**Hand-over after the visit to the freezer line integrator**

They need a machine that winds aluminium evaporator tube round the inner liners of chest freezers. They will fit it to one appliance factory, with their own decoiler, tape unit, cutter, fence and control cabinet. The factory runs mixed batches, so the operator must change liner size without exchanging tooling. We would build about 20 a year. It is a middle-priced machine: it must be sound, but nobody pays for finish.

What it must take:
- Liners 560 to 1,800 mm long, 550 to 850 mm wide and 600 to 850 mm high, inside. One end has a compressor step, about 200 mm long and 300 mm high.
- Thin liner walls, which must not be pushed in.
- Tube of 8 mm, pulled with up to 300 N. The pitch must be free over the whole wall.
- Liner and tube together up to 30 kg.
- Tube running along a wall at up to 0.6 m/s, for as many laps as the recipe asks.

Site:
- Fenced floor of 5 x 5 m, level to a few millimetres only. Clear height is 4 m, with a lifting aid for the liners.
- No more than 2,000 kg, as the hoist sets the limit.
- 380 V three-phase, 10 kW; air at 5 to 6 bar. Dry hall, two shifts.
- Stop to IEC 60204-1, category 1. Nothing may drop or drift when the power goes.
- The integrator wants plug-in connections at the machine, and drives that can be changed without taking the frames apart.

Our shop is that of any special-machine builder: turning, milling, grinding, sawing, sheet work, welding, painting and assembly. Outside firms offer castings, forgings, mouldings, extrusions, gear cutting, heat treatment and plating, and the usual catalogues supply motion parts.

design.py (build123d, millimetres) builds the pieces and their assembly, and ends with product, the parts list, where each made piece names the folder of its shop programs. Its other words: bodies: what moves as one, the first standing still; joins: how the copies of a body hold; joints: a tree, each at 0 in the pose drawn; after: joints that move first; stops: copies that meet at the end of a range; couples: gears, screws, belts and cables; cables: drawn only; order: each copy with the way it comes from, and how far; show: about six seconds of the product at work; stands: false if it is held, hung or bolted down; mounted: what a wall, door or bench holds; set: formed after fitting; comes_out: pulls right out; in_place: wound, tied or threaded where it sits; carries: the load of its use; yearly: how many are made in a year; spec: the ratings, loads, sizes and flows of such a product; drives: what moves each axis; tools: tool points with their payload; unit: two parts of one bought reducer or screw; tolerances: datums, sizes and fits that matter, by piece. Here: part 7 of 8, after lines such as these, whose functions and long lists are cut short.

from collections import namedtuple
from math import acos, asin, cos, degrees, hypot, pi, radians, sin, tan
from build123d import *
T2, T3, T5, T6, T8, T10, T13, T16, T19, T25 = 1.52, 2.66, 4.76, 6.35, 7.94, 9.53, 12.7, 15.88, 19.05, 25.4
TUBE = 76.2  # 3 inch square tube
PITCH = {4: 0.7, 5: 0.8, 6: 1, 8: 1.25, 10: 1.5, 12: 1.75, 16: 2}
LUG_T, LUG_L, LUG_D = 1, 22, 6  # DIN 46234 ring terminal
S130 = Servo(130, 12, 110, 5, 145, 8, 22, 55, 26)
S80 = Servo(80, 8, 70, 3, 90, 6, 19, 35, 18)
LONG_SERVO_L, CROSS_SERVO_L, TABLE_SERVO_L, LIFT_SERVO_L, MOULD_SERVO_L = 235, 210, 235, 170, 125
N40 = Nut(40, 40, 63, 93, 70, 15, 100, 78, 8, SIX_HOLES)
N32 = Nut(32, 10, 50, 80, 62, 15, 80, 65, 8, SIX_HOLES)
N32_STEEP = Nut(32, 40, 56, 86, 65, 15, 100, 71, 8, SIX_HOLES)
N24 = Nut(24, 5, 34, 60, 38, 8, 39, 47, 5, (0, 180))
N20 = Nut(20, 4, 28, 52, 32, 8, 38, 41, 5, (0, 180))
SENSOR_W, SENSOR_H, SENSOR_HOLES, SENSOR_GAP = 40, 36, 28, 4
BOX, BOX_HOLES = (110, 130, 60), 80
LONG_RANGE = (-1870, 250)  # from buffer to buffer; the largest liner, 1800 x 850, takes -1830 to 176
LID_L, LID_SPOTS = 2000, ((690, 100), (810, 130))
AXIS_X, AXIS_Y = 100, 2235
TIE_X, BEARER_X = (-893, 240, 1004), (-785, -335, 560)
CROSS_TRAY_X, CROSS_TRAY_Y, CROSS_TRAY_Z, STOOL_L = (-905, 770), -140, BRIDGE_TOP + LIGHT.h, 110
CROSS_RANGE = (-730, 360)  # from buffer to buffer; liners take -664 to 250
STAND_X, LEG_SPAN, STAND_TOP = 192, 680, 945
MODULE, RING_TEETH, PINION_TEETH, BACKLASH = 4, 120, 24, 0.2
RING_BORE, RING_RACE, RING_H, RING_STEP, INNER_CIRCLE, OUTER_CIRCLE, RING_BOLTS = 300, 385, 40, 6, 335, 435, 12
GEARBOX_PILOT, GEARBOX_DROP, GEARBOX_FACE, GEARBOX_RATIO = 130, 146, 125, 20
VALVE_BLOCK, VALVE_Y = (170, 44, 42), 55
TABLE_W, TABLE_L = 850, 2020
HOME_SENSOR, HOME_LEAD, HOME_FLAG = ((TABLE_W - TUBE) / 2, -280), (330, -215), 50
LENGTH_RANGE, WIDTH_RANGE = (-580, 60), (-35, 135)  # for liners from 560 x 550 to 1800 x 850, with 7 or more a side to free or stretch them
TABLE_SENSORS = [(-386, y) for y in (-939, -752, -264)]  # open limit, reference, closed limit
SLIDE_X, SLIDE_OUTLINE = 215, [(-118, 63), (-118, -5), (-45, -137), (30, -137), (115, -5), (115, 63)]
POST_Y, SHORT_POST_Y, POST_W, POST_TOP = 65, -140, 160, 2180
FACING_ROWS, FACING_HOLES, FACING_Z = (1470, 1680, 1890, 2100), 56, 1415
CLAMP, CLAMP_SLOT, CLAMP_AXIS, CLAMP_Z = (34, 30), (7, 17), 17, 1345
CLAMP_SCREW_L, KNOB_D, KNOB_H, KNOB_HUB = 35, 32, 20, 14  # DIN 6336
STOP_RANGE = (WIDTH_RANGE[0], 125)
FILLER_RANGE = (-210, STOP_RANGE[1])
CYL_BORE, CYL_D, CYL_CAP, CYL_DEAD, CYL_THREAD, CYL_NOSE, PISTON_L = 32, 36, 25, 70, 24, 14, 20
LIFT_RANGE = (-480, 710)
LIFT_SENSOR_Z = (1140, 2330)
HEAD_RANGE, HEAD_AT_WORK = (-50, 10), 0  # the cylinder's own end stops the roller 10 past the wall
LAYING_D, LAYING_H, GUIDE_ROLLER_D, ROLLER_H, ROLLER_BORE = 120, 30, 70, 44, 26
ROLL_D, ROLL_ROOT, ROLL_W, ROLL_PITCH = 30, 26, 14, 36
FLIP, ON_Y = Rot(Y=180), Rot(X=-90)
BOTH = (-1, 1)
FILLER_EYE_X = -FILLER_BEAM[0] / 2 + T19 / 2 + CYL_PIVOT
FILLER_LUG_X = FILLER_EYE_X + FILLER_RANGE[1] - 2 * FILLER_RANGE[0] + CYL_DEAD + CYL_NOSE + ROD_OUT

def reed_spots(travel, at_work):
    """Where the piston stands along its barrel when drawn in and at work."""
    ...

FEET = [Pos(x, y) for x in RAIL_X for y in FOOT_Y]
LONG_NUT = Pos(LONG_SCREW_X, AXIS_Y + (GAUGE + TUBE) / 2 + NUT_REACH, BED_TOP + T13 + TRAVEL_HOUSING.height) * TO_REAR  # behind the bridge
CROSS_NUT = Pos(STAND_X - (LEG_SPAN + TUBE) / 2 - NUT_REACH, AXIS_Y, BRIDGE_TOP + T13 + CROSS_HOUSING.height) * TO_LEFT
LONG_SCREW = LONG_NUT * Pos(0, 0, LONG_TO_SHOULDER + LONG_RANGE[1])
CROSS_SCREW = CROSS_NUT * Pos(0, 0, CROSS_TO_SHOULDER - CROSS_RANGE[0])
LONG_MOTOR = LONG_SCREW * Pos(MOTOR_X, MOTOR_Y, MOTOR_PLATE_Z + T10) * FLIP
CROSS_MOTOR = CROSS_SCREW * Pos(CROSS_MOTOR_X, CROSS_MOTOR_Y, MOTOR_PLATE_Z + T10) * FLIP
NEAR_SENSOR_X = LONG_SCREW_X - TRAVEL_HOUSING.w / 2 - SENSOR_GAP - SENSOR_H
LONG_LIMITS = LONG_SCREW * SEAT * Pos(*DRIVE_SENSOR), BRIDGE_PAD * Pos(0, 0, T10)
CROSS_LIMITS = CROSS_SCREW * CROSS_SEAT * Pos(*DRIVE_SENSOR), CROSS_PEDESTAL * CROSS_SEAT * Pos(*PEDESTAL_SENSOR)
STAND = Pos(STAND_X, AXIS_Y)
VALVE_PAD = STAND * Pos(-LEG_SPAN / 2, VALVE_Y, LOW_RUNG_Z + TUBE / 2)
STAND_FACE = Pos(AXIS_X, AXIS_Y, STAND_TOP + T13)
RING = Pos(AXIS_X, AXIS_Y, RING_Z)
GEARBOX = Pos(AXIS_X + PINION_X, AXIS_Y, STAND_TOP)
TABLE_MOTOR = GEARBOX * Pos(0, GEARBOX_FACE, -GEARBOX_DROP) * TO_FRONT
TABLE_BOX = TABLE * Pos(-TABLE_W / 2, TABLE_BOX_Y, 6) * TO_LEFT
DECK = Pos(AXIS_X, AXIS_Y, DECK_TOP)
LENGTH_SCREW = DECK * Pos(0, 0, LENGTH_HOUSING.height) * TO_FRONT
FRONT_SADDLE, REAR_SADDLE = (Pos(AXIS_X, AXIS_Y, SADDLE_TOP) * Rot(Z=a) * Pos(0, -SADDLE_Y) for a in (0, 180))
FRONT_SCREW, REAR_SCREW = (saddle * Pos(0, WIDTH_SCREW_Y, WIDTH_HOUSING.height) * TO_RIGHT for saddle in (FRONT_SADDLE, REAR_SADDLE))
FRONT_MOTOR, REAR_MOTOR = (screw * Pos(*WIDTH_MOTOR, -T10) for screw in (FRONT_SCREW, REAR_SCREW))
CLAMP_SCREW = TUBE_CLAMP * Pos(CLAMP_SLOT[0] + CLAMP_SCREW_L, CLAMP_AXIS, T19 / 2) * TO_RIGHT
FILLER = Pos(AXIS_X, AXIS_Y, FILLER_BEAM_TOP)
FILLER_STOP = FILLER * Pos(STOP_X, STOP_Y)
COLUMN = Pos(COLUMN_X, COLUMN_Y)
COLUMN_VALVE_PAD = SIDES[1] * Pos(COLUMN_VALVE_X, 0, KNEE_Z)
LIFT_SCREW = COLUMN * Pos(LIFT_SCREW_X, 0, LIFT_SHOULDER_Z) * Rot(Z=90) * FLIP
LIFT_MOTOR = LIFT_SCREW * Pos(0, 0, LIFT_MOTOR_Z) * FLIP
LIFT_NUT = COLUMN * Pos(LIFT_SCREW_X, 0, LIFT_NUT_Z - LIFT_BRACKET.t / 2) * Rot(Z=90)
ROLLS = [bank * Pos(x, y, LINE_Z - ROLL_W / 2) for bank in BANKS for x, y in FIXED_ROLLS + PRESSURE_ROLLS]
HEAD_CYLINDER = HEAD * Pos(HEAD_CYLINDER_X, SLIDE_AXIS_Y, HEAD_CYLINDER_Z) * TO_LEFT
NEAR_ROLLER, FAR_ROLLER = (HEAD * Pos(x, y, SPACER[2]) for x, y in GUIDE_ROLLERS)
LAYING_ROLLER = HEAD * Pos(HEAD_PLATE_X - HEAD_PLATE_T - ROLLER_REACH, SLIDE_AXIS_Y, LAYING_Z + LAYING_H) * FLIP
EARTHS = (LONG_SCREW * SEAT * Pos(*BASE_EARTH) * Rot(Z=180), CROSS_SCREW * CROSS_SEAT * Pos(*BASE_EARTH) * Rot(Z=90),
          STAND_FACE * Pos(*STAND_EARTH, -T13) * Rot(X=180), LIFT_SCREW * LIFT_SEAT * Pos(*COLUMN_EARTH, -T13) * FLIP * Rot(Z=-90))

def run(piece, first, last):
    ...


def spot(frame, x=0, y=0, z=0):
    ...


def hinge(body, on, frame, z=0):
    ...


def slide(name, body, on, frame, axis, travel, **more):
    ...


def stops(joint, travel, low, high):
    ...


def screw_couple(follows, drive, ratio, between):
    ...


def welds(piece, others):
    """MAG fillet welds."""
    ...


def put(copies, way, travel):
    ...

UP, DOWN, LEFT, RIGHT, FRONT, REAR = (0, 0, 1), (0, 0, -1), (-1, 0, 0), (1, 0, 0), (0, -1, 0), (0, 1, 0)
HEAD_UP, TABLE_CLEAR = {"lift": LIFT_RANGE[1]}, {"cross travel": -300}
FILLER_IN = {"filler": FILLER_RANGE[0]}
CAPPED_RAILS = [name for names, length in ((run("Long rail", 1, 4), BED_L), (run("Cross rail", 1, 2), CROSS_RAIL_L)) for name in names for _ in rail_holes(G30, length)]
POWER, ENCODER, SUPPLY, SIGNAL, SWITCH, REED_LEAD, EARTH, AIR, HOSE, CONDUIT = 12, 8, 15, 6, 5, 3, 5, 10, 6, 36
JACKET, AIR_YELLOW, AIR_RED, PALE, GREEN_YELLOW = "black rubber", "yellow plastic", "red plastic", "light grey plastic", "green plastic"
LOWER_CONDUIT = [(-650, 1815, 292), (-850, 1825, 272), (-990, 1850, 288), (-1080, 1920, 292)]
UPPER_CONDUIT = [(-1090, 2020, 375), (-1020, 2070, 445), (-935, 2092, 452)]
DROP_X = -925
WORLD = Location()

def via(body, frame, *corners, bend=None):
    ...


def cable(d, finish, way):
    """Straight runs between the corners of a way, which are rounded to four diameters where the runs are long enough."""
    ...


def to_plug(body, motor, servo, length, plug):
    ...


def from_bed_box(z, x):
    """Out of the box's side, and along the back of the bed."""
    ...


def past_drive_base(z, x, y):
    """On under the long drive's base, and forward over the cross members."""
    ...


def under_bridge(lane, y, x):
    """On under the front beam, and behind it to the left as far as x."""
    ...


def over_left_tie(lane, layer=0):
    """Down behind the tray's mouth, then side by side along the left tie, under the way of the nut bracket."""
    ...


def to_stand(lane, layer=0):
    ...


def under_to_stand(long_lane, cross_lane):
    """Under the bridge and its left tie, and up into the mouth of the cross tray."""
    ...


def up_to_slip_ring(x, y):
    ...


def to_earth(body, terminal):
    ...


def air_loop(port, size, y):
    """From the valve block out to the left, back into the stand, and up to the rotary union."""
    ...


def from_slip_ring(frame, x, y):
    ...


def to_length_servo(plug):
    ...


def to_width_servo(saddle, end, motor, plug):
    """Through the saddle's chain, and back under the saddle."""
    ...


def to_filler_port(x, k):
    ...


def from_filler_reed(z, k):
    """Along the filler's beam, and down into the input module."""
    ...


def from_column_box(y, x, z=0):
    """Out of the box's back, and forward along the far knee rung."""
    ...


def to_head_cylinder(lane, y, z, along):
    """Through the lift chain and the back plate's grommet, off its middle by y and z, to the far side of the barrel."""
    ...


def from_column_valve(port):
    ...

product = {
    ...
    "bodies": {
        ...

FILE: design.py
        "front saddle": [*run("Block 20", 1, 4), "Length nut-1", "Length nut bracket-1", "Screw M5x16-69", "Screw M5x16-70",
            *run("Screw M5x16", 97, 100), "Saddle-1", "Pulley guard-1", "Pulley guard cheek-1", *run("Button screw M5x10", 9, 12), *run("Screw M5x16", 77, 92),
            "Screw M6x30-1", "Screw M6x30-2", *run("Screw M6x25", 1, 5), "Switch flag-1", "Short rail seat-1", "Short rail seat-2", "Width rail seat-1", "Width rail-1", "Width rail-2",
            *run("Screw M5x50", 1, 25), "Screw M6x8-3", "Screw M6x8-4", "Outer ring 6002-1", "Outer ring 6002-2", "Width housing-1",
            "Width housing-2", "Width belt-1", "Width motor plate-1", "Mould servo stator-2", "Screw M5x30-1", "Screw M5x30-2",
            "Belt cover-1", "Cover end-1", "Cover end-2", "Saddle chain-1", "Screw M4x25-1", "Screw M4x25-2"],
        "rear saddle": [*run("Block 20", 5, 8), "Length nut-2", "Length nut bracket-2", "Screw M5x16-71", "Screw M5x16-72",
            *run("Screw M5x16", 145, 148), "Saddle-2", "Pulley guard-2", "Pulley guard cheek-2", *run("Button screw M5x10", 13, 16), *run("Screw M5x16", 125, 140),
            "Screw M6x30-3", "Screw M6x30-4", *run("Screw M6x25", 6, 9), "Short rail seat-3", "Short rail seat-4", "Width rail seat-2", "Width rail-3", "Width rail-4",
            *run("Screw M5x50", 26, 50), "Screw M6x8-5", "Screw M6x8-6", "Outer ring 6002-3", "Outer ring 6002-4", "Width housing-3",
            "Width housing-4", "Width belt-2", "Width motor plate-2", "Mould servo stator-3", "Screw M5x30-3", "Screw M5x30-4",
            "Belt cover-2", "Cover end-3", "Cover end-4", "Saddle chain-2", "Screw M4x25-3", "Screw M4x25-4"],
        "length screw": ["Length screw-1", "Inner ring 6003-1", "Inner ring 6003-2", "Length coupling-1", "Mould servo rotor-1", "Set screw-5",
            "Set screw-6"],
        "front right post": [*run("Block 20", 9, 11), "Width nut-1", "Width nut bracket-1", "Screw M5x16-93", "Screw M5x16-94", "Slide plate-1",
            *run("Screw M5x16", 101, 112), "Screw M6x20-1", "Screw M6x20-2", "Long dowel-1", "Long dowel-2", "Packer-1",
            "Front post foot-1", "Outer post tube-1", "Inner post tube-1", "Post sill-1", "Post rung-1", "Post cap-1",
            *run("Rivet nut", 18, 25), "Facing-1", *run("Sunk screw M6x20", 5, 12), *run("Screw M10x60", 1, 4)],
        "front left post": [*run("Block 20", 12, 14), "Width nut-2", "Width nut bracket-2", "Screw M5x16-95", "Screw M5x16-96", "Mirrored slide plate-1",
            *run("Screw M5x16", 113, 124), "Screw M6x20-3", "Screw M6x20-4", "Long dowel-3", "Long dowel-4", "Packer-2",
            "Front post foot-2", "Outer post tube-2", "Inner post tube-2", "Post sill-2", "Post rung-2", "Post cap-2",
            *run("Rivet nut", 26, 33), "Facing-2", *run("Sunk screw M6x20", 13, 20), *run("Screw M10x60", 5, 8)],
        "front screw": ["Width screw-1", "Width screw pulley-1", "Set screw-7", "Inner ring 6002-1", "Inner ring 6002-2"],
        "front rotor": ["Mould servo rotor-2", "Width motor pulley-1", "Set screw-8"],
        "rear left post": [*run("Block 20", 15, 17), "Width nut-3", "Width nut bracket-3", "Screw M5x16-141", "Screw M5x16-142", "Slide plate-2",
            *run("Screw M5x16", 149, 160), "Screw M6x20-5", "Screw M6x20-6", "Short dowel-7", "Short dowel-8", "Rear post foot-1",
            "Left rear post-1", "Left short post-1", *run("Post rib", 1, 6), "Facing-3", *run("Sunk screw M6x12", 9, 26),
            "Short facing-1", "Step plate-1", *run("Screw M10x25", 65, 68)],
        "rear right post": [*run("Block 20", 18, 20), "Width nut-4", "Width nut bracket-4", "Screw M5x16-143", "Screw M5x16-144", "Mirrored slide plate-2",
            *run("Screw M5x16", 161, 172), "Screw M6x20-7", "Screw M6x20-8", "Short dowel-9", "Short dowel-10", "Rear post foot-2",
            "Right rear post-1", "Right short post-1", *run("Post rib", 7, 12), "Facing-4", *run("Sunk screw M6x12", 27, 40),
            "Short facing-2", "Tube clamp-1", *run("Screw M10x25", 69, 72)],
        "clamp screw": ["Clamp screw-1"],
        "rear screw": ["Width screw-2", "Width screw pulley-2", "Set screw-9", "Inner ring 6002-3", "Inner ring 6002-4"],
        "rear rotor": ["Mould servo rotor-3", "Width motor pulley-2", "Set screw-10"],
        "filler": ["Filler piston rod-1", "Block 20-21", "Block 20-22", "Filler plate-1", "Filler lug-1", *run("Filler rung", 1, 3),
            "Filler upright-1", "Filler upright-2", "Slim cap-1", "Slim cap-2", *run("Screw M5x20", 23, 30)],
        "filler stop": ["Filler stop-1", "Screw M12x50-1", "Slot nut-1"],
        "carriage": [*run("Block 25", 1, 4), "Rail clamp-1", "Lift nut-1", "Lift nut bracket-1", *run("Screw M8x25", 225, 250), "Lift nut shim-1", "Back plate-1",
            "Shelf-1", "Shelf gusset-1", "Shelf gusset-2", "Head cylinder eye-1", "Bank plate-1", *run("Screw M6x20", 13, 28),
            "Screw M6x25-60", "Screw M6x25-61", "Hose grommet-1", "Chain plate-1", "Chain arm-1", "Lift chain-1", "Sunk screw M6x12-43", "Sunk screw M6x12-44",
            "Fixed roll bar-1", "Fixed roll bar-2", "Pressure roll bar-1", "Pressure roll bar-2", *run("Screw M6x20", 29, 38),
            *run("Roll spacer", 1, 10), *run("Roll hub", 1, 10), *run("Screw M8x50", 1, 10), *run("Roller spacer", 1, 4),
            *run("Inner ring 6201", 1, 4), "Screw M12x80-1", "Screw M12x80-2", *run("Linear bushing", 1, 4), "Head cylinder-1", "Pivot screw-2",
            "Entry bush-1", "Setting lug-1", "Setting lug-2", "Setting nut-1", "Setting nut-2", "Setting screw-1", "Setting screw-2"],
        "lift screw": ["Lift screw-1", "Inner ring 7205-3", "Inner ring 7205-4", "Locknut M25-2", "Lift coupling-1", "Inner ring 6205-2",
            "Circlip 25-2", "Lift servo rotor-1", "Set screw-11", "Set screw-12"],
        "near roller": ["Guide roller-1", "Outer ring 6201-1", "Outer ring 6201-2"],
        "far roller": ["Guide roller-2", "Outer ring 6201-3", "Outer ring 6201-4"],
        "head": ["Head piston rod-1", "Head plate-1", "Roller arm-1", "Screw M8x40-1", "Screw M8x40-2", "Guide rod-1", "Guide rod-2",
            "Screw M10x40-1", "Screw M10x40-2", "Roller spacer-5", "Short roller spacer-1", "Inner ring 6201-5", "Inner ring 6201-6",
            "Screw M12x80-3", "Nozzle holder-1", "Tube nozzle-1", "Screw M5x40-1", "Screw M5x40-2"],
        "laying roller": ["Laying roller-1", "Outer ring 6201-5", "Outer ring 6201-6"],
        **{f"roll {k}": [f"Straightener roll-{k}"] for k in range(1, len(ROLLS) + 1)},
    },
    # All screws, set screws, cylinder ends and rod ends go in with medium thread locker, which is not listed as a join
    "joins": [
        *[[f"Foot stub-{k}", f"Foot plate-{k}", "weld"] for k in range(1, len(FEET) + 1)],
        *welds("Bed beam-2", [*run("Foot plate", 6, 10), *run("Left cross member", 1, 5), "Long rail seat-2", *run("Middle cross member", 1, 3),
            "Screw bearer-1", "Screw bearer-2", "Tube cap-2", "Tube cap-6"]),
        *welds("Bed beam-3", [*run("Foot plate", 11, 15), "Long rail seat-3", *run("Middle cross member", 1, 3), *run("Right cross member", 1, 5),
            "Screw bearer-1", "Screw bearer-2", "Tube cap-3", "Tube cap-7"]),
        *welds("Bed beam-1", [*run("Foot plate", 1, 5), *run("Left cross member", 1, 5), "Long rail seat-1", "Tube cap-1", "Tube cap-5"]),
        *welds("Bed beam-4", [*run("Foot plate", 16, 20), "Long rail seat-4", *run("Right cross member", 1, 5), "Tube cap-4", "Tube cap-8"]),
        *welds("Screw bearer-1", ["Pedestal pad-1"]),
        *welds("Screw bearer-2", ["Drive base-1"]),
        *welds("Left cross member-5", ["Mounting pad-1"]),
        *welds("Pedestal base-1", ["Pedestal-1", "Pedestal rib-1"]),
        *welds("Pedestal-1", ["Pedestal rib-1"]),
        *welds("Motor foot-1", ["Motor plate-1", "Pedestal rib-2", "Pedestal rib-3"]),
        *welds("Motor plate-1", ["Pedestal rib-2", "Pedestal rib-3"]),
        *welds("Belt guard-1", ["Inner guard end-1", "Outer guard end-1"]),
        *welds("Bridge beam-1", ["Bridge stub-1", "Bridge stub-3", "Bridge stub-5", "Bridge stub-7", *run("Bridge tie", 1, 3), "Chain lug-1",
            "Cross rail seat-1", *run("Tray bearer", 1, 3), "Tube cap-9", "Tube cap-11"]),
        *welds("Bridge beam-2", ["Bridge stub-2", "Bridge stub-4", "Bridge stub-6", "Bridge stub-8", *run("Bridge tie", 1, 3), "Cross rail seat-2",
            "Mounting pad-2", "Nut plate-1", "Nut gusset-1", "Nut gusset-2", *run("Tray bearer", 1, 3), "Tube cap-10", "Tube cap-12"]),
        *welds("Nut plate-1", ["Nut gusset-1", "Nut gusset-2"]),
        *[[f"Tray stool-{k}", f"Tray bearer-{k}", "weld"] for k in range(1, len(BEARER_X) + 1)],
        *welds("Outrigger-1", ["Bridge tie-1", "Drive base-2", "Tube cap-13"]),
        *welds("Outrigger-2", ["Bridge tie-1", "Drive base-2", "Tube cap-14"]),
        *welds("Block pad-1", ["Bridge stub-1"]),
        *welds("Block pad-2", ["Bridge stub-2"]),
        *welds("Block pad-3", ["Bridge stub-3"]),
        *welds("Block pad-4", ["Bridge stub-4"]),
        *welds("Block pad-5", ["Bridge stub-5"]),
        *welds("Block pad-6", ["Bridge stub-6"]),
        *welds("Block pad-7", ["Bridge stub-7"]),
        *welds("Block pad-8", ["Bridge stub-8"]),
        *welds("Bridge tie-2", ["Cross pedestal pad-1"]),
        *welds("Pedestal base-2", ["Cross pedestal-1"]),
        *welds("Motor foot-2", ["Motor plate-2", "Pedestal rib-4", "Pedestal rib-5"]),
        *welds("Motor plate-2", ["Pedestal rib-4", "Pedestal rib-5"]),
        *welds("Belt guard-2", ["Cross guard end-1", "Outer guard end-2"]),
        *welds("Stand top plate-1", ["Pinion guard-1", *run("Stand leg", 1, 4), "Stand side rung-3", "Stand side rung-4", "Stand top rung-1", "Stand top rung-2"]),
        *welds("Stand leg-1", ["Block pad-9", "Stand gusset-1", "Stand middle rung-1", "Stand side rung-1", "Stand side rung-3", "Stand top rung-1"]),
        *welds("Stand leg-2", ["Block pad-10", "Stand gusset-2", "Stand middle rung-2", "Stand side rung-1", "Stand side rung-3", "Stand top rung-2"]),
        *welds("Stand leg-3", ["Block pad-11", "Stand gusset-4", "Stand middle rung-1", "Stand side rung-2", "Stand side rung-4", "Stand top rung-1"]),
        *welds("Stand leg-4", ["Block pad-12", "Stand gusset-3", "Stand middle rung-2", "Stand side rung-2", "Stand side rung-4", "Stand top rung-2"]),
        *welds("Stand middle rung-1", ["Stand gusset-1", "Stand gusset-4"]),
        *welds("Stand middle rung-2", ["Stand gusset-2", "Stand gusset-3"]),
        *welds("Stand side rung-1", ["Mounting pad-3", "Nut plate-2", "Nut gusset-3", "Nut gusset-4"]),
        *welds("Nut plate-2", ["Nut gusset-3", "Nut gusset-4"]),
        *welds("Stand side rung-2", ["Chain lug-2"]),
        *welds("Table side tube-1", ["Deck-1", "Table cap-1", "Table cap-4", *run("Table cross tube", 1, 6), "Table pad-1"]),
        *welds("Table side tube-2", ["Deck-1", "Home flag-1", "Table cap-2", "Table cap-3", *run("Table cross tube", 1, 6)]),
        *welds("Deck-1", run("Table cross tube", 1, 6)),
        *welds("Hub plate-1", ["Table cross tube-1", "Table cross tube-4"]),
        *welds("Riser-1", ["Length rail seat-1", "Riser cap-1", "Riser cap-2", *run("Riser tab", 1, 6)]),
        *welds("Riser-2", ["Length rail seat-2", "Riser cap-3", "Riser cap-4", *run("Riser tab", 7, 12)]),
        *welds("Motor hood-1", ["Hood end-1"]),
        *welds("Belt cover-1", ["Cover end-1", "Cover end-2"]),
        *welds("Pulley guard-1", ["Pulley guard cheek-1"]),
        *welds("Outer post tube-1", ["Front post foot-1", "Post cap-1", "Post sill-1", "Post rung-1"]),
        *welds("Inner post tube-1", ["Front post foot-1", "Post cap-1", "Post sill-1", "Post rung-1"]),
        *welds("Front post foot-1", ["Post sill-1"]),
        *welds("Post cap-1", ["Post rung-1"]),
        *welds("Outer post tube-2", ["Front post foot-2", "Post cap-2", "Post sill-2", "Post rung-2"]),
        *welds("Inner post tube-2", ["Front post foot-2", "Post cap-2", "Post sill-2", "Post rung-2"]),
        *welds("Front post foot-2", ["Post sill-2"]),
        *welds("Post cap-2", ["Post rung-2"]),
        *welds("Belt cover-2", ["Cover end-3", "Cover end-4"]),
        *welds("Pulley guard-2", ["Pulley guard cheek-2"]),
        *welds("Left rear post-1", [*run("Post rib", 1, 6), "Rear post foot-1"]),
        *welds("Rear post foot-1", ["Left short post-1"]),
        *welds("Right rear post-1", [*run("Post rib", 7, 12), "Rear post foot-2"]),
        *welds("Right short post-1", ["Rear post foot-2", "Tube clamp-1"]),
        *welds("Filler beam-1", ["Filler cylinder eye-1", "Filler leg-1", "Filler leg-2", "Filler rail seat-1"]),
        *welds("Riser tab-13", ["Filler leg-1"]),
        *welds("Riser tab-14", ["Filler leg-2"]),
        *welds("Filler upright-1", [*run("Filler rung", 1, 3), "Slim cap-1"]),
        *welds("Filler upright-2", [*run("Filler rung", 1, 3), "Slim cap-2"]),
        *welds("Filler plate-1", ["Filler lug-1", "Filler rung-1"]),
        *welds("Column upright-2", ["Column base rung-3", "Column base rung-4", "Column cross rung-1", "Column front rung-1", "Column lower rung-2",
            "Column pad-4", "Column top rung-2", "Column upper rung-2", "Lift rail seat-2", "Lower bearing plate-1", "Mounting pad-4",
            "Mounting pad-5", "Stop lug-2", "Tube cap-16", "Upper bearing plate-1"]),
        *welds("Column upright-1", ["Column base rung-1", "Column base rung-2", "Column cross rung-1", "Column front rung-1", "Column lower rung-1",
            "Column pad-1", "Column top rung-1", "Column upper rung-1", "Lift rail seat-1", "Lower bearing plate-1", "Stop lug-1",
            "Tube cap-15", "Upper bearing plate-1"]),
        *welds("Column leg-1", ["Column base rung-1", "Column base rung-2", "Column cross rung-2", "Column cross rung-3", "Column pad-3", "Column strut-1"]),
        *welds("Column leg-2", ["Column base rung-3", "Column base rung-4", "Column cross rung-2", "Column cross rung-3", "Column pad-6", "Column strut-2"]),
        *welds("Column strut-1", ["Column base rung-2", "Column lower rung-1", "Column top rung-1", "Column upper rung-1"]),
        *welds("Column strut-2", ["Column base rung-4", "Column lower rung-2", "Column top rung-2", "Column upper rung-2"]),
        *welds("Column base rung-1", run("Column pad", 1, 3)),
        *welds("Column base rung-3", run("Column pad", 4, 6)),
        *welds("Column cross rung-1", ["Column pad-1", "Column pad-4"]),
        *welds("Column cross rung-2", ["Column pad-3", "Column pad-6"]),
        *welds("Column top rung-1", ["Column cross rung-4", "Tube cap-17"]),
        *welds("Column top rung-2", ["Column cross rung-4", "Tube cap-18"]),
        *welds("Chain stub-1", ["Chain hanger-1", "Column upper rung-2"]),
        *welds("Column cross rung-3", ["Mounting pad-6"]),
        *welds("Column base rung-4", ["Mounting pad-7"]),
        *welds("Shelf-1", ["Back plate-1", "Bank plate-1", "Head cylinder eye-1", "Setting lug-1", "Shelf gusset-1", "Shelf gusset-2"]),
        *welds("Bank plate-1", ["Setting lug-2"]),
        *welds("Back plate-1", ["Shelf gusset-1", "Shelf gusset-2"]),
        *welds("Chain plate-1", ["Chain arm-1"]),
        *welds("Guard post-1", ["Guard post foot-1", "Slim cap-3"]),
        *welds("Guard post-2", ["Guard post foot-2", "Slim cap-4"]),
        *[[f"Rail cap-{k}", name, "press"] for k, name in enumerate(CAPPED_RAILS, 1)],
        ["Rivet nut-1", "Left cross member-1", "crimp"],
        ["Rivet nut-2", "Left cross member-1", "crimp"],
        ["Rivet nut-3", "Left cross member-2", "crimp"],
        ["Rivet nut-4", "Left cross member-2", "crimp"],
        ["Rivet nut-5", "Left cross member-3", "crimp"],
        ["Rivet nut-6", "Left cross member-3", "crimp"],
        ["Rivet nut-7", "Left cross member-4", "crimp"],
        ["Rivet nut-8", "Left cross member-4", "crimp"],
        ["Rivet nut-9", "Right cross member-2", "crimp"],
        ["Rivet nut-10", "Right cross member-3", "crimp"],
        ["Rivet nut-11", "Right cross member-4", "crimp"],
        ["Inner ring 7206-1", "Long screw-1", "press"],
        ["Outer ring 7206-1", "Travel housing-1", "press"],
        ["Inner ring 7206-2", "Long screw-1", "press"],
        ["Outer ring 7206-2", "Travel housing-1", "press"],
        ["Inner ring 7206-3", "Long screw-1", "press"],
        ["Inner ring 7206-4", "Long screw-1", "press"],
        ["Rivet nut-12", "Tray stool-1", "crimp"],
        ["Rivet nut-13", "Tray stool-1", "crimp"],
        ["Rivet nut-14", "Tray stool-2", "crimp"],
        ["Rivet nut-15", "Tray stool-2", "crimp"],
        ["Rivet nut-16", "Tray stool-3", "crimp"],
        ["Rivet nut-17", "Tray stool-3", "crimp"],
        ["Inner ring 7205-1", "Cross screw-1", "press"],
        ["Outer ring 7205-1", "Cross housing-1", "press"],
        ["Inner ring 7205-2", "Cross screw-1", "press"],
        ["Outer ring 7205-2", "Cross housing-1", "press"],
        ["Outer ring 6205-1", "Cross pedestal-1", "press"],
        ["Circlip 25-1", "Cross screw-1", "snap"],
        ["Short dowel-1", "Gearbox case-1", "press"],
        ["Short dowel-2", "Gearbox case-1", "press"],
        ["Lead grommet-1", "Stand top plate-1", "snap"],
        ["Short dowel-3", "Slewing inner ring-1", "press"],
        ["Short dowel-4", "Slewing inner ring-1", "press"],
        ["Short dowel-5", "Slewing gear ring-1", "press"],
        ["Short dowel-6", "Slewing gear ring-1", "press"],
        ["Deck grommet-1", "Deck-1", "snap"],
        ["Inner ring 6003-1", "Length screw-1", "press"],
        ["Inner ring 6003-2", "Length screw-1", "press"],
        ["Inner ring 6002-1", "Width screw-1", "press"],
        ["Inner ring 6002-2", "Width screw-1", "press"],
        ["Long dowel-1", "Slide plate-1", "press"],
        ["Long dowel-2", "Slide plate-1", "press"],
        ["Rivet nut-18", "Outer post tube-1", "crimp"],
        ["Rivet nut-19", "Outer post tube-1", "crimp"],
        ["Rivet nut-20", "Outer post tube-1", "crimp"],
        ["Rivet nut-21", "Outer post tube-1", "crimp"],
        ["Rivet nut-22", "Outer post tube-1", "crimp"],
        ["Rivet nut-23", "Outer post tube-1", "crimp"],
        ["Rivet nut-24", "Outer post tube-1", "crimp"],
        ["Rivet nut-25", "Outer post tube-1", "crimp"],
        ["Long dowel-3", "Mirrored slide plate-1", "press"],
        ["Long dowel-4", "Mirrored slide plate-1", "press"],
        ["Rivet nut-26", "Outer post tube-2", "crimp"],
        ["Rivet nut-27", "Outer post tube-2", "crimp"],
        ["Rivet nut-28", "Outer post tube-2", "crimp"],
        ["Rivet nut-29", "Outer post tube-2", "crimp"],
        ["Rivet nut-30", "Outer post tube-2", "crimp"],
        ["Rivet nut-31", "Outer post tube-2", "crimp"],
        ["Rivet nut-32", "Outer post tube-2", "crimp"],
        ["Rivet nut-33", "Outer post tube-2", "crimp"],
        ["Inner ring 6002-3", "Width screw-2", "press"],
        ["Inner ring 6002-4", "Width screw-2", "press"],
        ["Short dowel-7", "Slide plate-2", "press"],
        ["Short dowel-8", "Slide plate-2", "press"],
        ["Short dowel-9", "Mirrored slide plate-2", "press"],
        ["Short dowel-10", "Mirrored slide plate-2", "press"],
        ["Inner ring 7205-3", "Lift screw-1", "press"],
        ["Outer ring 7205-3", "Lift housing-1", "press"],
        ["Inner ring 7205-4", "Lift screw-1", "press"],
        ["Outer ring 7205-4", "Lift housing-1", "press"],
        ["Outer ring 6205-2", "Lift housing-2", "press"],
        ["Circlip 25-2", "Lift screw-1", "snap"],
        ["Hose grommet-1", "Back plate-1", "snap"],
        ["Entry bush-1", "Back plate-1", "press"],
        ["Tube nozzle-1", "Nozzle holder-1", "press"],
        ["Outer ring 6201-1", "Guide roller-1", "press"],
        ["Outer ring 6201-2", "Guide roller-1", "press"],
        ["Outer ring 6201-3", "Guide roller-2", "press"],
        ["Outer ring 6201-4", "Guide roller-2", "press"],
        ["Outer ring 6201-5", "Laying roller-1", "press"],
        ["Outer ring 6201-6", "Laying roller-1", "press"],
    ],
    "joints": [
        slide("long travel", "bridge", "bed", LONG_NUT, REAR, LONG_RANGE),
        hinge("long screw", "bed", LONG_SCREW),
        hinge("long rotor", "bed", LONG_MOTOR * FLIP),
        slide("cross travel", "stand", "bridge", CROSS_NUT, RIGHT, CROSS_RANGE, after=HEAD_UP),
        hinge("cross screw", "bridge", CROSS_SCREW),
        hinge("cross rotor", "bridge", CROSS_MOTOR * FLIP),
        {**hinge("table", "stand", RING, RING_H / 2), "after": HEAD_UP},
        hinge("pinion", "stand", GEARBOX),
        hinge("table rotor", "stand", TABLE_MOTOR),
        slide("mould length", "front saddle", "table", FRONT_SADDLE, FRONT, LENGTH_RANGE, after=FILLER_IN),
        slide("rear saddle", "rear saddle", "table", REAR_SADDLE, REAR, LENGTH_RANGE, after=FILLER_IN),
        hinge("length screw", "table", LENGTH_SCREW),
        slide("front width", "front right post", "front saddle", FRONT_SCREW * Pos(0, 0, SLIDE_X), RIGHT, WIDTH_RANGE, after=TABLE_CLEAR),
        slide("front left post", "front left post", "front saddle", FRONT_SCREW * Pos(0, 0, -SLIDE_X), LEFT, WIDTH_RANGE, after=TABLE_CLEAR),
        hinge("front screw", "front saddle", FRONT_SCREW),
        hinge("front rotor", "front saddle", FRONT_MOTOR),
        slide("rear width", "rear left post", "rear saddle", REAR_SCREW * Pos(0, 0, SLIDE_X), LEFT, WIDTH_RANGE),
        slide("rear right post", "rear right post", "rear saddle", REAR_SCREW * Pos(0, 0, -SLIDE_X), RIGHT, WIDTH_RANGE),
        hinge("rear screw", "rear saddle", REAR_SCREW),
        hinge("rear rotor", "rear saddle", REAR_MOTOR),
        {**hinge("clamp screw", "rear right post", CLAMP_SCREW, -CLAMP_SCREW_L / 2), "type": "screw", "pitch": PITCH[8],
         "range": (0, 360 * (CLAMP[0] - CLAMP_SLOT[0] + 1) / PITCH[8]), "comes_out": True},
        slide("filler", "filler", "table", FILLER * Pos(FILLER_LUG_X, 0), RIGHT, FILLER_RANGE, after={"filler stop": STOP_RANGE[1]}),
        slide("filler stop", "filler stop", "table", FILLER_STOP, RIGHT, STOP_RANGE, after=FILLER_IN, holds_by=["Filler stop-1", "Filler beam-1"]),
        slide("lift", "carriage", "bed", LIFT_NUT, UP, LIFT_RANGE, after=TABLE_CLEAR),
        hinge("lift screw", "bed", LIFT_SCREW),
        slide("head slide", "head", "carriage", HEAD_CYLINDER, LEFT, HEAD_RANGE, after=TABLE_CLEAR),
        hinge("laying roller", "head", LAYING_ROLLER, LAYING_H / 2),
        hinge("near roller", "carriage", NEAR_ROLLER, ROLLER_H / 2),
        hinge("far roller", "carriage", FAR_ROLLER, ROLLER_H / 2),
        *[hinge(f"roll {k}", "carriage", roll, ROLL_W / 2) for k, roll in enumerate(ROLLS, 1)],
        # The trunking's lids only lie on the floor under the bed
        *[slide(lid, lid, "bed", Pos(*at), FRONT, (0, LID_L), loose=True) for lid, at in zip(("first lid", "second lid"), LID_SPOTS)],
    ],
    "stops": [
        *stops("long travel", LONG_RANGE, ["Travel buffer-2", "Pedestal-1"], ["Travel nut bracket-1", "Travel buffer-1"]),
        *stops("cross travel", CROSS_RANGE, ["Cross nut bracket-1", "Cross buffer-1"], ["Cross nut bracket-1", "Cross buffer-2"]),
        *stops("lift", LIFT_RANGE, ["Back plate-1", "Buffer-1"], ["Lift nut bracket-1", "Buffer-3"]),
        *stops("mould length", LENGTH_RANGE, ["Length nut bracket-1", "Screw M6x8-1"], ["Length nut bracket-1", "Length housing-1"]),
        *stops("rear saddle", LENGTH_RANGE, ["Length nut bracket-2", "Screw M6x8-2"], ["Length nut bracket-2", "Length housing-2"]),
        *stops("front width", WIDTH_RANGE, ["Width nut bracket-1", "Screw M6x8-3"], ["Width nut bracket-1", "Width housing-1"]),
        *stops("front left post", WIDTH_RANGE, ["Width nut bracket-2", "Screw M6x8-4"], ["Width nut bracket-2", "Width housing-2"]),
        *stops("rear width", WIDTH_RANGE, ["Width nut bracket-3", "Screw M6x8-5"], ["Width nut bracket-3", "Width housing-3"]),
        *stops("rear right post", WIDTH_RANGE, ["Width nut bracket-4", "Screw M6x8-6"], ["Width nut bracket-4", "Width housing-4"]),
        *stops("filler", FILLER_RANGE, ["Filler piston rod-1", "Filler cylinder-1"], ["Filler lug-1", "Filler stop-1"]),
        *stops("filler stop", STOP_RANGE, *2 * [["Slot nut-1", "Filler beam-1"]]),
        *stops("head slide", HEAD_RANGE, *2 * [["Head piston rod-1", "Head cylinder-1"]]),
        {"joint": "clamp screw", "at": 0, "between": ["Clamp screw-1", "Tube clamp-1"]},
    ],
    # The lift and length servos turn with their screws through keyed couplings, so they share those bodies
    "couples": [
        screw_couple("long screw", "long travel", -360 / N40.lead, ["Long screw-1", "Travel nut-1"]),
        {"follows": "long rotor", "drive": "long screw", "between": ["Motor pulley-1", "Screw pulley-1"], "belt": "Travel belt-1"},
        screw_couple("cross screw", "cross travel", 360 / N32_STEEP.lead, ["Cross screw-1", "Cross nut-1"]),
        {"follows": "cross rotor", "drive": "cross screw", "between": ["Motor pulley-2", "Cross pulley-1"], "belt": "Travel belt-2"},
        {"follows": "pinion", "drive": "table", "ratio": -RING_TEETH / PINION_TEETH, "between": ["Pinion-1", "Slewing gear ring-1"]},
        {"follows": "table rotor", "drive": "pinion", "ratio": GEARBOX_RATIO, "between": ["Gearbox input-1", "Gearbox output-1"], "unit": True},
        screw_couple("length screw", "mould length", -360 / N24.lead, ["Length screw-1", "Length nut-1"]),
        screw_couple("rear saddle", "length screw", -N24.lead / 360, ["Length nut-2", "Length screw-1"]),
        screw_couple("front screw", "front width", -360 / N20.lead, ["Width screw-1", "Width nut-1"]),
        screw_couple("front left post", "front screw", -N20.lead / 360, ["Width nut-2", "Width screw-1"]),
        {"follows": "front rotor", "drive": "front screw", "between": ["Width motor pulley-1", "Width screw pulley-1"], "belt": "Width belt-1"},
        screw_couple("rear screw", "rear width", -360 / N20.lead, ["Width screw-2", "Width nut-3"]),
        screw_couple("rear right post", "rear screw", -N20.lead / 360, ["Width nut-4", "Width screw-2"]),
        {"follows": "rear rotor", "drive": "rear screw", "between": ["Width motor pulley-2", "Width screw pulley-2"], "belt": "Width belt-2"},
        screw_couple("lift screw", "lift", 360 / N32.lead, ["Lift screw-1", "Lift nut-1"]),
    ],

    # Ratings: motor torque through belt, screw or gearing, at 90% for ball screws, 35% for lead screws and 85% for the table; cylinders pushing, at 5 and 6 bar
    # The head's regulator is set to the tube's pull and about 50 N more, which is all that the roller presses on the liner
    "drives": [
        {"joint": "long travel", "by": ["Long servo stator-1", "Long servo rotor-1"], "rated": 2680, "peak": 8000, "speed": 600, "brake": True},
        {"joint": "cross travel", "by": ["Cross servo stator-1", "Cross servo rotor-1"], "rated": 2000, "peak": 6000, "speed": 600, "brake": True},
        {"joint": "table", "by": ["Table servo stator-1", "Table servo rotor-1"], "rated": 800, "peak": 2000, "speed": 120, "brake": True},
        {"joint": "mould length", "by": ["Mould servo stator-1", "Mould servo rotor-1"], "rated": 550, "peak": 1600, "speed": 30},
        {"joint": "front width", "by": ["Mould servo stator-2", "Mould servo rotor-2"], "rated": 660, "peak": 1900, "speed": 30},
        {"joint": "rear width", "by": ["Mould servo stator-3", "Mould servo rotor-3"], "rated": 660, "peak": 1900, "speed": 30},
        {"joint": "filler", "by": ["Filler cylinder-1", "Filler piston rod-1"], "rated": 400, "peak": 480, "speed": 200},
        {"joint": "lift", "by": ["Lift servo stator-1", "Lift servo rotor-1"], "rated": 1350, "peak": 4000, "speed": 200, "brake": True},
        {"joint": "head slide", "by": ["Head cylinder-1", "Head piston rod-1"], "rated": 400, "peak": 480, "speed": 200},
    ],
    "tools": [
        {"on": "Deck-1", "at": [AXIS_X, AXIS_Y, (FACING_Z + POST_TOP) / 2], "payload_kg": 30},
        {"on": "Roller arm-1", "at": spot(LAYING_ROLLER, LAYING_D / 2, 0, LAYING_H / 2), "payload_kg": 2},
    ],
    # The cabinet stands apart; its leads plug into the connector boxes on the bed and the column.
    # Rails: 380 V three-phase with earth, from the isolator, a 25 A breaker and the main contactor, for the long, cross, table and lift
    #   drives (19 A together), each behind a 10 A breaker and with a braking resistor; 48 V 40 A (80 A for 3 s) from a supply in the cabinet
    #   for the mould servos (30 A together, 75 A peak), each behind a 16 A slow fuse; 24 V 10 A from a second supply, fused at 8 A, for
    #   four brakes (3.2 A), valves and switches; air at 6 bar.
    # Long servo (6 A, 18 A peak) and its brake (24 V 0.9 A, the drive's brake relay): 400 V drive, 20 A peak; cables 1 (4 x 2.5 mm2 and a
    #   brake pair) and 2 (encoder). Its limit switches: inputs 1, 2; cables 3, 4.
    # Cross servo (4.5 A, 14 A peak) and its brake (24 V 0.9 A, the drive's brake relay): 400 V drive, 15 A peak; cables 5 and 6, in the
    #   long chain. Its limit switches: inputs 3, 4; cables 7, 8.
    # Table servo (6 A, 18 A peak) and its brake (24 V 0.9 A, the drive's brake relay): 400 V drive, 20 A peak; cables 9 and 10, in both chains.
    # Table home switch: input 5; cable 11. Filler valve: outputs 1, 2; cable 12, air by hose 13, out by hoses 14, 15, and past the union by 16, 17.
    # Mould servos (10 A, 25 A peak, drivers built in): each has its own 48 V pair of 2.5 mm2 in cable 18, beside 24 V and CANopen, and its
    #   own two 30 A circuits of the slip ring; then cables 19 to 24, those of the width servos in the saddles' chains.
    # The input module on the table's edge is on the bus by cable 25. It reads the mould's reference switch and both its limit switches
    #   (cables 26, 27, 40) and the filler's reed switches (41, 42). The mould closes past -480 only while the filler reports that it is in.
    # Lift servo (2.3 A, 7 A peak) and its brake (24 V 0.5 A, the drive's brake relay): 400 V drive, 10 A peak; cables 28 and 29.
    # Lift limit switches: inputs 6, 7; cables 30, 31. Head valve: outputs 3, 4; cable 32, air by hose 33, out by hoses 34, 35 in the lift chain.
    # Head reed switches: inputs 8, 9; cables 43, 44 in the lift chain. The mould comes and goes only while the head reports that it is in.
    # Earth: a core of each power cable for its motor; wires 36 to 39 (6 mm2) from the boxes' earth bars to bed, bridge, stand and column.
    #   The table carries 48 V at most, and the lift carriage 24 V.
    # The stop buttons and the light curtain of the fence open a two-channel safety relay, for a stop of category 1 (IEC 60204-1). Its instant
    #   contacts centre the valves and make all drives brake under power (SS1): the travels stand within 0.15 s and 45 mm. After 0.5 s its
    #   delayed contacts close the four spring-applied brakes, take torque off, and drop the main contactor and the 48 V rail. If the mains
    #   fail, the brakes close at once and stop the travels within 0.1 m. Cabinet, fence and curtain are not drawn
    # Cables are tied to the chains' end brackets and along the frames; the ties are not drawn
    "cables": [
        *[cable(d, JACKET, from_bed_box(150 - 20 * plug, -100 - 30 * plug) + to_plug("bed", LONG_MOTOR * Rot(Z=90), S130, LONG_SERVO_L, plug)) for plug, d in enumerate((POWER, ENCODER))],
        cable(SWITCH, JACKET, past_drive_base(95, 295, spot(LONG_LIMITS[0])[1]) + via("bed", LONG_LIMITS[0], (-SENSOR_W / 2, 0, 12))),
        cable(SWITCH, JACKET, over_left_tie(8, 7) + via("bridge", LONG_LIMITS[1], (-25, 107, DROP_X + 8 - NEAR_SENSOR_X), (-25, 107, -100), (-45, 90, 12), (-45, 0, 12), (-SENSOR_W / 2, 0, 12))),
        *[cable(d, JACKET, under_bridge(lane, 2020 - 15 * plug, -1290 - 70 * plug) + to_plug("bridge", CROSS_MOTOR * Rot(Z=90), S130, CROSS_SERVO_L, plug))
          for plug, (d, lane) in enumerate(((POWER, 32), (ENCODER, 43)))],
        cable(SWITCH, JACKET, over_left_tie(17) + via("bridge", CROSS_LIMITS[0], (0, 76, 15), (0, SENSOR_W / 2, 15))),
        cable(SWITCH, JACKET, over_left_tie(23) + via("bridge", CROSS_LIMITS[1], (10, 1020, -8), (10, 90, -8), (10, SENSOR_W / 2, 15))),
        *[cable(d, JACKET, to_stand(lane) + via("stand", STAND, (40 + 15 * plug, CROSS_TRAY_Y - lane, 648), (20, 130 + 15 * plug, 648), (14, 150 + 15 * plug, STAND_TOP - GEARBOX_DROP + 20 * plug))
                + to_plug("stand", TABLE_MOTOR * Rot(Z=90), S130, TABLE_SERVO_L, plug)) for plug, (d, lane) in enumerate(((POWER, -31), (ENCODER, -42)))],
        cable(SWITCH, JACKET, to_stand(11) + via("stand", STAND_FACE, (265, -175, -290), (*HOME_LEAD, -200), (*HOME_LEAD, 20), (HOME_SENSOR[0], HOME_LEAD[1], 20),
                                                 (HOME_SENSOR[0], HOME_SENSOR[1] + SENSOR_W / 2, 20))),
        *[cable(d, finish, to_stand(lane) + via("stand", VALVE_PAD, (420, CROSS_TRAY_Y - VALVE_Y - lane, 28), (200, y, 28), (VALVE_BLOCK[0] / 2, y, 28))) for d, finish, lane, y in ((SIGNAL, JACKET, 5, -10), (AIR, PALE, -4, 8))],
        cable(8, AIR_YELLOW, air_loop(-70, 310, 6)),
        cable(8, AIR_RED, air_loop(-50, 250, -6)),
        cable(HOSE, JACKET, to_filler_port(FILLER_EYE_X + CYL_CAP / 2, 1)),
        cable(HOSE, JACKET, to_filler_port(FILLER_EYE_X + FILLER_RANGE[1] - FILLER_RANGE[0] + CYL_DEAD - CYL_CAP / 2, 0)),
        cable(SUPPLY, JACKET, under_to_stand(-17, 39) + up_to_slip_ring(8, 0)),
        *[cable(ENCODER, JACKET, way) for plug in (0, 1) for way in (to_length_servo(plug), to_width_servo("front saddle", 0, FRONT_MOTOR, plug),
                                                                     to_width_servo("rear saddle", 1, REAR_MOTOR, plug))],
        cable(SIGNAL, JACKET, from_slip_ring(DECK, -17, 6) + via("table", DECK, (-180, 105, 4), (-TABLE_W / 2 - T10, 105, 4))),
        cable(SWITCH, JACKET, via("table", DECK * Pos(*TABLE_SENSORS[1]), (0, SENSOR_W / 2, 15), (0, 70, 10), (-34, 130, 3), (-34, 600, 3))
              + via("table", TABLE_BOX, (110, 45, 30), (BOX[0] / 2, 45, 30))),
        cable(SWITCH, JACKET, via("table", DECK * Pos(*TABLE_SENSORS[0]), (0, -SENSOR_W / 2, 20), (10, -83, 25), (19, -78, -70), (-56, -78, -110), (-54, 82, -70), (-50, 82, 10), bend=50)
              + via("table", TABLE_BOX, (140, 40, 20), (BOX[0] / 2, 20, 30))),
        *[cable(d, JACKET, from_column_box(-40 + 20 * plug, 260) + to_plug("bed", LIFT_MOTOR * Rot(Z=180), S80, LIFT_SERVO_L, plug)) for plug, d in enumerate((10, ENCODER))],
        *[cable(SWITCH, JACKET, from_column_box(y, x) + via("bed", COLUMN, (x, 140, z), ((TUBE + SENSOR_W) / 2, 140, z))) for x, y, z in zip((105, 115), (0, 14), LIFT_SENSOR_Z)],
        *[cable(d, finish, from_column_box(y, 0)[:2] + via("bed", COLUMN_VALVE_PAD, (x, -90, 28), (x, -VALVE_BLOCK[1] / 2, 28))) for d, finish, x, y in ((SIGNAL, JACKET, 55, 26), (AIR, PALE, 70, 42))],
        cable(HOSE, JACKET, from_column_valve(-70) + to_head_cylinder(-4, -4, 0, CYL_CAP / 2)),
        cable(HOSE, JACKET, from_column_valve(-50) + to_head_cylinder(4, 4, 0, HEAD_RANGE[1] - HEAD_RANGE[0] + CYL_DEAD - CYL_CAP / 2)),
        cable(EARTH, GREEN_YELLOW, past_drive_base(110, 285, spot(EARTHS[0])[1]) + to_earth("bed", EARTHS[0])),
        cable(EARTH, GREEN_YELLOW, over_left_tie(20, 7) + via("bridge", EARTHS[1], (168, 0, 24)) + to_earth("bridge", EARTHS[1])),
        cable(EARTH, GREEN_YELLOW, to_stand(14, 7) + via("stand", EARTHS[2], (LUG_L + 45, 0, 300)) + to_earth("stand", EARTHS[2])),
        cable(EARTH, GREEN_YELLOW, from_column_box(-9, 130) + to_earth("bed", EARTHS[3])),
        cable(SWITCH, JACKET, via("table", DECK * Pos(*TABLE_SENSORS[2]), (0, SENSOR_W / 2, 15), (0, 70, 15)) + via("table", TABLE_BOX, (170, 57, 30), (BOX[0] / 2, 57, 30))),
        *[cable(REED_LEAD, JACKET, from_filler_reed(z, k)) for k, z in enumerate(reed_spots(FILLER_RANGE, 0))],
        *[cable(REED_LEAD, JACKET, from_column_box(y, 400) + to_head_cylinder(12 * s, 0, 6 * s, z)) for y, s, z in zip((-50, -30), BOTH, reed_spots(HEAD_RANGE, HEAD_AT_WORK))],
        # Corrugated conduit of 29 mm bore round the cables between the two chains; cables 5, 6 and 18 are tied under the bridge
        *[cable(CONDUIT, PALE, via("bridge", WORLD, *way, bend=4 * CONDUIT)) for way in (LOWER_CONDUIT, UPPER_CONDUIT)],
    ],
    # A frame is welded whole and stress relieved. Only then are its seats for rails, blocks and slewing ring milled, all in one set-up on
    # a gantry mill, and it is painted before anything is screwed to it. One rail is laid to a straight edge, and the others are clocked
    # to that. The steps run on without these breaks, and each seat has a program of its own
    "order": [
        put(run("Floor plate", 1, 20), UP, 100),
        {"group": "bed frame", "steps": [
            put(run("Foot stub", 1, 20), UP, 100),
            put(run("Foot plate", 1, 20), UP, 100),
            put(run("Bed beam", 1, 4), UP, 100),
            put(run("Tube cap", 1, 4), FRONT, 100),
            put(run("Tube cap", 5, 8), REAR, 100),
            put(run("Left cross member", 1, 5), UP, 100),
            put(run("Middle cross member", 1, 3), UP, 100),
            put(["Screw bearer-1", "Screw bearer-2"], UP, 100),
            put(run("Right cross member", 1, 5), UP, 100),
            put(run("Long rail seat", 1, 4), UP, 100),
            put(["Pedestal pad-1"], UP, 100),
            put(["Drive base-1"], UP, 100),
            put(["Mounting pad-1"], REAR, 100),
        ]},
        put(["@bed frame"], UP, 200),
        put(run("Jack nut", 1, 40), UP, 100),
        put(run("Jack screw", 1, 40), UP, 100),
        put(run("Screw M10x45", 1, 40), UP, 100),
        put(run("Long rail", 1, 4), UP, 100),
        put(run("Screw M8x25", 1, 152), UP, 31),
        put(run("Rail cap", 1, 152), UP, 10),
        put(run("Block 30", 1, 4), REAR, 1150),
        put(run("Block 30", 5, 8), REAR, 600),
        put(run("Block plate", 1, 8), UP, 100),
        put(run("Screw M8x16", 1, 32), UP, 22),
        put(["Connector box-1"], REAR, 40),
        put(["Screw M5x20-1", "Screw M5x20-2"], REAR, 75),
        put(run("Rivet nut", 1, 8), UP, 20),
        put(run("Rivet nut", 9, 11), UP, 20),
        put(["Long tray-1"], UP, 100),
        put(run("Button screw M6x16", 1, 6), UP, 22),
        put(["Trunking-1"], UP, 100),
        put(run("Button screw M6x16", 7, 9), UP, 22),
        put(["Trunking lid-1", "Trunking lid-2"], FRONT, 2300),
        put(["Proximity switch-1"], UP, 100),
        put(["Screw M5x20-3", "Screw M5x20-4"], UP, 26),
        put(["Pedestal shim-1"], UP, 100),
        {"group": "long screw set", "steps": [
            put(["Long screw-1", "Travel nut-1"], UP, 100),
            put(["Travel nut bracket-1"], FRONT, 2100),
            put(run("Screw M8x25", 153, 158), REAR, 31),
            put(["Travel buffer-2"], FRONT, 30),
            put(["Travel housing-1"], REAR, 140),
            put(["Travel buffer-1"], FRONT, 30),
            put(["Inner ring 7206-1", "Outer ring 7206-1"], REAR, 110),
            put(["Inner ring 7206-2", "Outer ring 7206-2"], REAR, 110),
            put(["Locknut M30-1"], REAR, 80),
            put(["Travel retainer-1"], REAR, 80),
            put(run("Screw M6x16", 1, 4), REAR, 22),
            put(["Screw pulley-1"], REAR, 60),
            put(["Set screw-1"], UP, 15),
            {"group": "long pedestal", "steps": [
                put(["Pedestal base-1"], UP, 100),
                put(["Pedestal-1"], UP, 100),
                put(["Pedestal rib-1"], UP, 100),
            ]},
            put(["@long pedestal"], FRONT, 60),
            put(["Inner ring 7206-3", "Outer ring 7206-3"], FRONT, 60),
            put(["Inner ring 7206-4", "Outer ring 7206-4"], FRONT, 60),
            put(["Locknut M30-2"], FRONT, 60),
        ]},
        put(["@long screw set"], UP, 250),
        put(run("Screw M12x35", 1, 4), UP, 41),
        put(run("Screw M10x25", 1, 4), UP, 31),
        {"group": "long motor set", "steps": [
            put(["Motor foot-1"], UP, 100),
            put(["Motor plate-1"], UP, 100),
            put(["Pedestal rib-2", "Pedestal rib-3"], UP, 100),
            put(["Long servo stator-1", "Long servo rotor-1"], REAR, 70),
            put(run("Screw M8x20", 1, 4), REAR, 26),
            put(["Motor pulley-1"], FRONT, 60),
            put(["Set screw-2"], UP, 15),
        ]},
        put(["@long motor set"], UP, 200),
        put(run("Washer screw M8x20", 1, 4), UP, 26),
        {"put": ["Travel belt-1"], "in_place": "wound"},
        {"group": "long belt guard", "steps": [
            put(["Belt guard-1"], UP, 100),
            put(["Inner guard end-1"], FRONT, 20),
            put(["Outer guard end-1"], REAR, 20),
        ]},
        put(["@long belt guard"], UP, 170),
        put(["Button screw M5x10-1", "Button screw M5x10-2"], UP, 16),
        put(["Earth terminal-1"], UP, 15),
        put(["Screw M6x10-1"], UP, 16),
        put(run("Block shim", 1, 8), UP, 100),
        put(["Travel nut shim-1"], UP, 100),
        {"group": "bridge frame", "steps": [
            put(run("Block pad", 1, 8), UP, 100),
            put(run("Bridge stub", 1, 8), UP, 100),
            put(["Bridge beam-1", "Bridge beam-2"], UP, 100),
            put(run("Bridge tie", 1, 3), UP, 100),
            put(run("Tray bearer", 1, 3), UP, 100),
            put(run("Tray stool", 1, 3), UP, 100),
            put(["Outrigger-1", "Outrigger-2"], UP, 100),
            put(["Tube cap-9", "Tube cap-10"], LEFT, 100),
            put(["Tube cap-11", "Tube cap-12"], RIGHT, 100),
            put(["Tube cap-13", "Tube cap-14"], LEFT, 100),
            put(["Cross rail seat-1", "Cross rail seat-2"], UP, 100),
            put(["Cross pedestal pad-1"], UP, 100),
            put(["Drive base-2"], UP, 100),
            put(["Nut plate-1"], UP, 100),
            put(["Nut gusset-1", "Nut gusset-2"], UP, 100),
            put(["Chain lug-1"], UP, 100),
            put(["Mounting pad-2"], DOWN, 100),
            put(["Proximity switch-2"], RIGHT, 100),
            put(["Screw M5x20-5", "Screw M5x20-6"], RIGHT, 60),
        ]},
        put(["@bridge frame"], UP, 200),
        put(run("Screw M10x25", 5, 36), UP, 31),
        put(run("Screw M10x25", 37, 40), UP, 31),
        {"put": ["Long chain end-1", "Long chain-1"], "in_place": "threaded"},
        put(["Sunk screw M6x20-1", "Sunk screw M6x20-2"], UP, 26),
        put(["Sunk screw M6x12-1", "Sunk screw M6x12-2"], UP, 18),
        put(["Cross rail-1", "Cross rail-2"], UP, 100),
        put(run("Screw M8x25", 159, 208), UP, 31),
        put(run("Rail cap", 153, 202), UP, 10),
        put(["Block 30-9", "Block 30-10"], RIGHT, 1260),
        put(["Block 30-11", "Block 30-12"], RIGHT, 600),
        put(run("Block plate", 9, 12), UP, 100),
        put(run("Screw M8x16", 33, 48), UP, 22),
        put(["Proximity switch-3", "Proximity switch-4"], UP, 100),
        put(run("Screw M5x20", 7, 10), UP, 26),
        put(["Pedestal shim-2"], UP, 100),
        {"group": "cross screw set", "steps": [
            put(["Cross screw-1", "Cross nut-1"], UP, 100),
            put(["Cross nut bracket-1"], RIGHT, 600),
            put(run("Screw M8x25", 209, 214), LEFT, 31),
            put(["Cross housing-1"], LEFT, 140),
            put(["Cross buffer-1"], RIGHT, 30),
            put(["Inner ring 7205-1", "Outer ring 7205-1"], LEFT, 110),
            put(["Inner ring 7205-2", "Outer ring 7205-2"], LEFT, 110),
            put(["Locknut M25-1"], LEFT, 80),
            put(["Cross retainer-1"], LEFT, 80),
            put(run("Screw M6x16", 5, 8), LEFT, 22),
            put(["Cross pulley-1"], LEFT, 60),
            put(["Set screw-3"], UP, 15),
            {"group": "cross pedestal", "steps": [
                put(["Pedestal base-2"], UP, 100),
                put(["Cross pedestal-1"], UP, 100),
                put(["Cross buffer-2"], LEFT, 30),
            ]},
            put(["@cross pedestal"], RIGHT, 60),
            put(["Inner ring 6205-1", "Outer ring 6205-1"], RIGHT, 60),
            put(["Circlip 25-1"], RIGHT, 60),
        ]},
        put(["@cross screw set"], UP, 250),
        put(run("Screw M12x35", 5, 8), UP, 41),
        put(run("Screw M10x25", 41, 44), UP, 31),
        {"group": "cross motor set", "steps": [
            put(["Motor foot-2"], UP, 100),
            put(["Motor plate-2"], UP, 100),
            put(["Pedestal rib-4", "Pedestal rib-5"], UP, 100),
            put(["Cross servo stator-1", "Cross servo rotor-1"], LEFT, 70),
            put(run("Screw M8x20", 5, 8), LEFT, 26),
            put(["Motor pulley-2"], RIGHT, 60),
            put(["Set screw-4"], UP, 15),
        ]},
        put(["@cross motor set"], UP, 200),
        put(run("Washer screw M8x20", 5, 8), UP, 26),
        {"put": ["Travel belt-2"], "in_place": "wound"},
        {"group": "cross belt guard", "steps": [
            put(["Belt guard-2"], UP, 100),
            put(["Cross guard end-1"], RIGHT, 20),
            put(["Outer guard end-2"], LEFT, 20),
        ]},
        put(["@cross belt guard"], UP, 170),
        put(["Button screw M5x10-3", "Button screw M5x10-4"], UP, 16),
        put(["Earth terminal-2"], UP, 15),
        put(["Screw M6x10-2"], UP, 16),
        put(run("Rivet nut", 12, 17), UP, 20),
        put(["Cross tray-1"], UP, 100),
        put(run("Button screw M6x16", 10, 13), UP, 22),
        put(["Tray stay-1"], UP, 120),
        put(["Screw M6x10-3", "Screw M6x10-4"], UP, 16),
        put(run("Block shim", 9, 12), UP, 100),
        put(["Travel nut shim-2"], UP, 100),
        {"group": "stand", "steps": [
            put(run("Block pad", 9, 12), UP, 100),
            put(run("Stand leg", 1, 4), UP, 100),
            put(["Stand side rung-1", "Stand side rung-2"], UP, 100),
            put(["Stand middle rung-1", "Stand middle rung-2"], UP, 100),
            put(run("Stand gusset", 1, 4), FRONT, 100),
            put(["Nut plate-2"], UP, 100),
            put(["Nut gusset-3", "Nut gusset-4"], UP, 100),
            put(["Chain lug-2"], UP, 100),
            put(["Mounting pad-3"], UP, 100),
            put(["Stand side rung-3", "Stand side rung-4"], UP, 100),
            put(["Stand top rung-1", "Stand top rung-2"], UP, 100),
            put(["Stand top plate-1"], UP, 100),
            put(["Pinion guard-1"], UP, 100),
            {"group": "gearbox", "steps": [
                put(["Gearbox case-1", "Gearbox output-1", "Gearbox input-1"], UP, 100),
                put(["Short dowel-1", "Short dowel-2"], UP, 30),
            ]},
            {"put": ["@gearbox"], "path": [(0, 0, -60), (-100, 0, 0), (0, 0, -450)]},
            {"put": run("Screw M10x30", 1, 4), "path": [(0, 0, -260), (-100, 0, 0), (0, 0, -250)]},
            put(["Table servo stator-1", "Table servo rotor-1"], REAR, 250),
            put(run("Screw M8x25", 215, 218), REAR, 31),
            put(["Valve block-1"], UP, 40),
            put(["Screw M5x20-11", "Screw M5x20-12"], UP, 75),
            put(["Earth terminal-3"], DOWN, 15),
            put(["Screw M6x10-5"], DOWN, 16),
            put(["Lead grommet-1"], UP, 30),
        ]},
        put(["@stand"], UP, 300),
        put(run("Screw M10x25", 45, 60), UP, 31),
        put(run("Screw M10x25", 61, 64), UP, 31),
        {"put": ["Cross chain end-1", "Cross chain-1"], "in_place": "threaded"},
        put(["Sunk screw M6x20-3", "Sunk screw M6x20-4"], UP, 26),
        {"put": ["Sunk screw M6x12-3", "Sunk screw M6x12-4"], "path": [(0, 0, 60), (300, 0, 0)]},
        {"group": "slewing ring", "steps": [
            put(["Slewing inner ring-1", "Slewing gear ring-1"], UP, 100),
            put(["Short dowel-3", "Short dowel-4"], DOWN, 30),
            put(["Short dowel-5", "Short dowel-6"], UP, 30),
        ]},
        put(["@slewing ring"], UP, 100),
        put(run("Screw M12x40", 1, 12), UP, 46),
        put(["Pinion-1"], UP, 100),
        put(["End washer-1"], UP, 100),
        put(["Sunk screw M10x25-1"], UP, 31),
        put(["Proximity switch-5"], UP, 100),
        put(["Screw M5x20-13", "Screw M5x20-14"], UP, 26),
        {"group": "table frame", "steps": [
            put(["Hub plate-1"], UP, 100),
            put(run("Table cross tube", 1, 6), UP, 100),
            put(["Table side tube-1", "Table side tube-2"], UP, 100),
            put(["Table cap-1", "Table cap-2"], FRONT, 100),
            put(["Table cap-3", "Table cap-4"], REAR, 100),
            put(["Home flag-1"], DOWN, 100),
            put(["Table pad-1"], LEFT, 100),
            put(["Deck-1"], UP, 100),
            put(["Deck grommet-1"], UP, 30),
        ]},
        put(["@table frame"], UP, 200),
        put(run("Screw M12x35", 9, 20), UP, 130),
        {"put": ["Slip ring stator-1", "Slip ring rotor-1"], "path": [(0, 0, -250), (-500, 0, 0)]},
        put(run("Screw M6x16", 9, 12), DOWN, 22),
        put(["Input module-1"], LEFT, 40),
        put(["Screw M5x20-15", "Screw M5x20-16"], LEFT, 75),
